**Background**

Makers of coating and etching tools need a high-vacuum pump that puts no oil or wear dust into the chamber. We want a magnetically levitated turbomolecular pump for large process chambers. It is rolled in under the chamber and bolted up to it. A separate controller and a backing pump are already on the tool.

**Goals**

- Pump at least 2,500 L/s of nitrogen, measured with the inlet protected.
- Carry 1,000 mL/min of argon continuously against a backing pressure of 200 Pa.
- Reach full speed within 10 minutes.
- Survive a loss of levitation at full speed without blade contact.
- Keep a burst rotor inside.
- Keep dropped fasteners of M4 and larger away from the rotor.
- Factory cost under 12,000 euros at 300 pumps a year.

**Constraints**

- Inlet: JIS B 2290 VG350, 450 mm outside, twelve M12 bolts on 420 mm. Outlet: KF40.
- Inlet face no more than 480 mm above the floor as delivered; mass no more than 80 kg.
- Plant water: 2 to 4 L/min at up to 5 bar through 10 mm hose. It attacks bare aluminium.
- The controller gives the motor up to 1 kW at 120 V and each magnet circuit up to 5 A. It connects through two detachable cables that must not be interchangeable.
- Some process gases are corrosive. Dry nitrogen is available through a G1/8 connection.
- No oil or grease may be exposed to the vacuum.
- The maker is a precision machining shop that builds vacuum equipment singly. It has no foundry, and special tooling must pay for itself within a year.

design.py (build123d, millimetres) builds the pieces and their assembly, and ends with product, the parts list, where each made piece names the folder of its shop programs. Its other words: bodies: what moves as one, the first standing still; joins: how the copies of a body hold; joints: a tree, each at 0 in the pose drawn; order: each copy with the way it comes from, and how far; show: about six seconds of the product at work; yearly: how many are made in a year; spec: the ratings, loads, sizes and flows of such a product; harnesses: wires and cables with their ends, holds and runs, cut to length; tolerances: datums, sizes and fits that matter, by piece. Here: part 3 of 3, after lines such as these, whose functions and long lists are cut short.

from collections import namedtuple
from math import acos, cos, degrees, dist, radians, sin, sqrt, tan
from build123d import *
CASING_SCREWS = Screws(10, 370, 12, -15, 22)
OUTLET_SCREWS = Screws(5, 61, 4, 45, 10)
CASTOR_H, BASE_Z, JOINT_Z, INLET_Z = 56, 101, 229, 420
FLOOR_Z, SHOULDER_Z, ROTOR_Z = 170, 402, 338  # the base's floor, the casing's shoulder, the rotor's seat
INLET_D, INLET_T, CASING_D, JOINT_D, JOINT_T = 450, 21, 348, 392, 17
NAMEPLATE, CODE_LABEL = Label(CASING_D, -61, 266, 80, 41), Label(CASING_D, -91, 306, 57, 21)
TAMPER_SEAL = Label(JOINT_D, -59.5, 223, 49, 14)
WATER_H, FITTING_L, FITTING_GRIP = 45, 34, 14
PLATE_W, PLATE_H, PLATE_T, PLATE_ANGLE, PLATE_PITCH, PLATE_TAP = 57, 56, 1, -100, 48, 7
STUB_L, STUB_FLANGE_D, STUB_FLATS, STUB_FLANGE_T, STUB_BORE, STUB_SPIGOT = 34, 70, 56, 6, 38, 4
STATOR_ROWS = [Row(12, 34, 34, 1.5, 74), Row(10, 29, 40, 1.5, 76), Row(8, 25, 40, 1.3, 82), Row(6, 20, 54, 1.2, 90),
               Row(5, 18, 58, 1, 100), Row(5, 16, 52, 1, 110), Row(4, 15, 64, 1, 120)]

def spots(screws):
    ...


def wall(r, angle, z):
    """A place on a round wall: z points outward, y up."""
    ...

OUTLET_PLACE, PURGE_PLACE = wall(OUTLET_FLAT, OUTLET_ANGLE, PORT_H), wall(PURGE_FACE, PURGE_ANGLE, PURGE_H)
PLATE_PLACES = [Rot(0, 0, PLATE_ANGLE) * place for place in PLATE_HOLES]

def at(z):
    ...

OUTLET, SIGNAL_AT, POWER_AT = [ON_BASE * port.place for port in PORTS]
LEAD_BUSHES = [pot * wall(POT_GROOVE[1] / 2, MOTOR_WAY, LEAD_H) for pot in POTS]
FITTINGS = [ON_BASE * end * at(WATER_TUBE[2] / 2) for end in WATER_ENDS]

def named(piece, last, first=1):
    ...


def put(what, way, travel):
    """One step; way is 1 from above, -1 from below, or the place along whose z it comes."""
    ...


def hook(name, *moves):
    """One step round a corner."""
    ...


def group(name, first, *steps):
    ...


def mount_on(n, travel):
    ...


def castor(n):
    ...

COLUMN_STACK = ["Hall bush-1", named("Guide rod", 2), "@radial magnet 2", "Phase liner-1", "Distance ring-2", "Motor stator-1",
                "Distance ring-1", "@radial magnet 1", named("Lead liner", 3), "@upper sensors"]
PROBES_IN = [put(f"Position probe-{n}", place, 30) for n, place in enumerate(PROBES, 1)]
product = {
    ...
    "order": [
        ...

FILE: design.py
        *[group(f"axial magnet {n}", f"Axial pot-{n}", put(f"Axial coil-{n}", way, 20), put(f"Lead bush-{n}", LEAD_BUSHES[n - 1], 20))
          for n, way in ((1, -1), (2, 1))],
        group("axial sensor", "Probe holder-1", PROBES_IN[8], put("Probe nut-1", -1, 20)),
        group("housing", "Bearing housing-1", *[step for n in range(1, 5) for step in mount_on(n, 20)],
              *[put(name, -1, 30) for name in named("Lower touchdown bearing", 2)]),
        # The stack is built cold on its rods, and the hot column takes it in one move.
        group("stack", "Sensor ring-2", *PROBES_IN[4:8], *[put(what, 1, 200) for what in COLUMN_STACK]),
        group("spindle", "Column-1", put("@stack", -1, 200),
              *[put(what, 1, 270) for what in ("@shaft", "Upper touchdown bearing-1", "Bearing cap-1", named("Safety washer M4", 6, 3),
                                               named("Bearing cap screw", 4))],
              *[put(what, -1, 80) for what in ("@housing", named("Safety washer M5", 4), named("Housing screw", 4), "@axial magnet 1",
                                               "Thrust disc-1", "Lock nut-1", named("Trim screw", 2), "Gap ring-1", "@axial magnet 2",
                                               "@axial sensor", named("Safety washer M4", 10, 7), named("Pot screw", 4))]),
        {"put": ["Base-1"]}, put("Water tube-1", FITTINGS[0], 290),
        *mount_on(5, 60), put("Safety washer M4-11", -1, 60), put("Inner earth screw-1", -1, 60),
        *[put(what, 1, 190) for what in ("@spindle", named("Safety washer M6", 6), named("Column screw", 6))],
        *[put(what, place, 30) for name, place in (("Signal", SIGNAL_AT), ("Power", POWER_AT))
          for what in (f"{name} O-ring-1", [f"{name} connector-1", f"{name} plug-1"])],
        put(named("Connector screw", 4), SIGNAL_AT, 40), put(named("Connector screw", 8, 5), POWER_AT, 40),
        *[put(what, -1, 70) for what in ("Bottom O-ring-1", "Bottom housing-1", named("Bottom screw", 6), "Warning label-1",
                                         "Cover O-ring-1", "Bottom cover-1", named("Cover screw", 6), named("Post", 4),
                                         "Safety washer M5-5", "Earth screw-1", *map(castor, range(1, 5)))],
        *[put(what, 1, 200) for what in ("Drag stator-1", named("Drag screw", 6), "Rotor-1", named("Safety washer M8", 6),
                                         named("Rotor screw", 6), named("Safety washer M4", 2), named("Balance screw", 2), "Spacer 8-1")],
        *[step for n in range(len(STATOR_ROWS), 0, -1) for step in (
            put(f"Stator half {n}-1", wall(0, 90, 0), 200), put(f"Stator half {n}-2", wall(0, -90, 0), 200), put(f"Spacer {n}-1", 1, 170))],
        *[put(what, 1, 200) for what in ("Casing O-ring-1", "@casing")],
        *[hook(f"Casing {part}-{n}", (0, 0, 45), (x / 2, y / 2, 0))
          for n, (x, y) in enumerate(spots(CASING_SCREWS), 1) for part in ("washer", "screw")],
        put("Outlet O-ring-1", OUTLET, 90), put("Outlet stub-1", OUTLET, 90),
        *[hook(f"Outlet screw-{n}", OUTLET.z_axis.direction * 15, OUTLET.x_axis.direction * x, OUTLET.z_axis.direction * 90)
          for n, (x, _) in enumerate(spots(OUTLET_SCREWS), 1)],
        put(["Centring ring-1", "Centring seal-1"], OUTLET, 50), put("Outlet blank-1", OUTLET, 50),
        # The clamp comes riveted and is swung shut; its parts are put on one by one
        *[hook(f"Clamp half-{n}", (0, 0, rise), OUTLET.z_axis.direction * 60) for n, rise in ((1, 36), (2, -36))],
        put("Clamp rivet-1", OUTLET, 50), put("Clamp bolt-1", OUTLET * Rot(0, 90, 0), 50), put("Bolt rivet-1", OUTLET, 50),
        hook("Wing nut-1", (0, 0, 20), OUTLET.z_axis.direction * 60),
        *[put(name, place, 30) for name, place in zip([*named("Water fitting", 2), "Purge plug-1", "Side plate-1", *named("Plate screw", 4)],
                                                      [*FITTINGS, PURGE_PLACE, wall(0, PLATE_ANGLE, 0), *PLATE_PLACES])],
        *[put(what, 1, 70) for what in ("@net", named("Safety washer M3", 6), named("Net screw", 6), "Inlet O-ring-1", "Inlet blank-1",
                                        named("Washer", 10), named("Inlet bolt", 10))],
        *[put(what, -1, 50) for what in (named("Washer", 22, 11), named("Lock washer", 10), named("Inlet nut", 10), named("Lifting bolt", 2))],
        put(named("Eye nut", 2), 1, 30), put("Yellow cap-1", SIGNAL_AT, 20), put("Red cap-1", POWER_AT, 20),
        *[put(name, wall(0, label.angle, 0), 20)
          for name, label in (("Nameplate-1", NAMEPLATE), ("Code label-1", CODE_LABEL), ("Tamper label-1", TAMPER_SEAL))],
    ],
    "show": [{"move": {f"swivel {n}": 90 for n in range(1, 5)}, "seconds": 1},
             {"move": {"rotor": 360}, "seconds": 1.5}, {"move": {"rotor": 2160}, "seconds": 4, "steady": True}],
    "spec": {
        "size": [None, INLET_D, None], "grams": 70000, "rpm": 21000, "watts": 800, "mbar": 1e-9,  # 800 W for the 7 minutes of run-up
        "bake_c": 120,  # the inlet flange alone, with the water running
        "hot": {"Motor stator-1": 75},  # no heater: the winding, whose 100 W pass through column and base into the water
        "vacuum": ["Casing-1", "Inlet flange-1", "Joint flange-1", "Base-1", "Bottom housing-1", "Bottom cover-1", "Outlet stub-1"],
        "mates": [["Outlet stub-1", "KF40 flange", list((OUTLET * at(STUB_L)).position), list(OUTLET.z_axis.direction)],
                  ["Inlet flange-1", "VG350 flange", [0, 0, INLET_Z], [0, 0, 1]]],
        # Gas flows once both blanks are off; the purge, plugged here, joins it under the skirt
        "flows": [{"of": "nitrogen", "in": [0, 0, SHOULDER_Z], "out": list((OUTLET * at(STUB_L - 5)).position)},
                  {"of": "water", "bar": 5, "bore": 6, "in": list((FITTINGS[0] * at(FITTING_L - FITTING_GRIP - 2)).position),
                   "out": list((FITTINGS[1] * at(FITTING_L - FITTING_GRIP - 2)).position)}],
    },
}
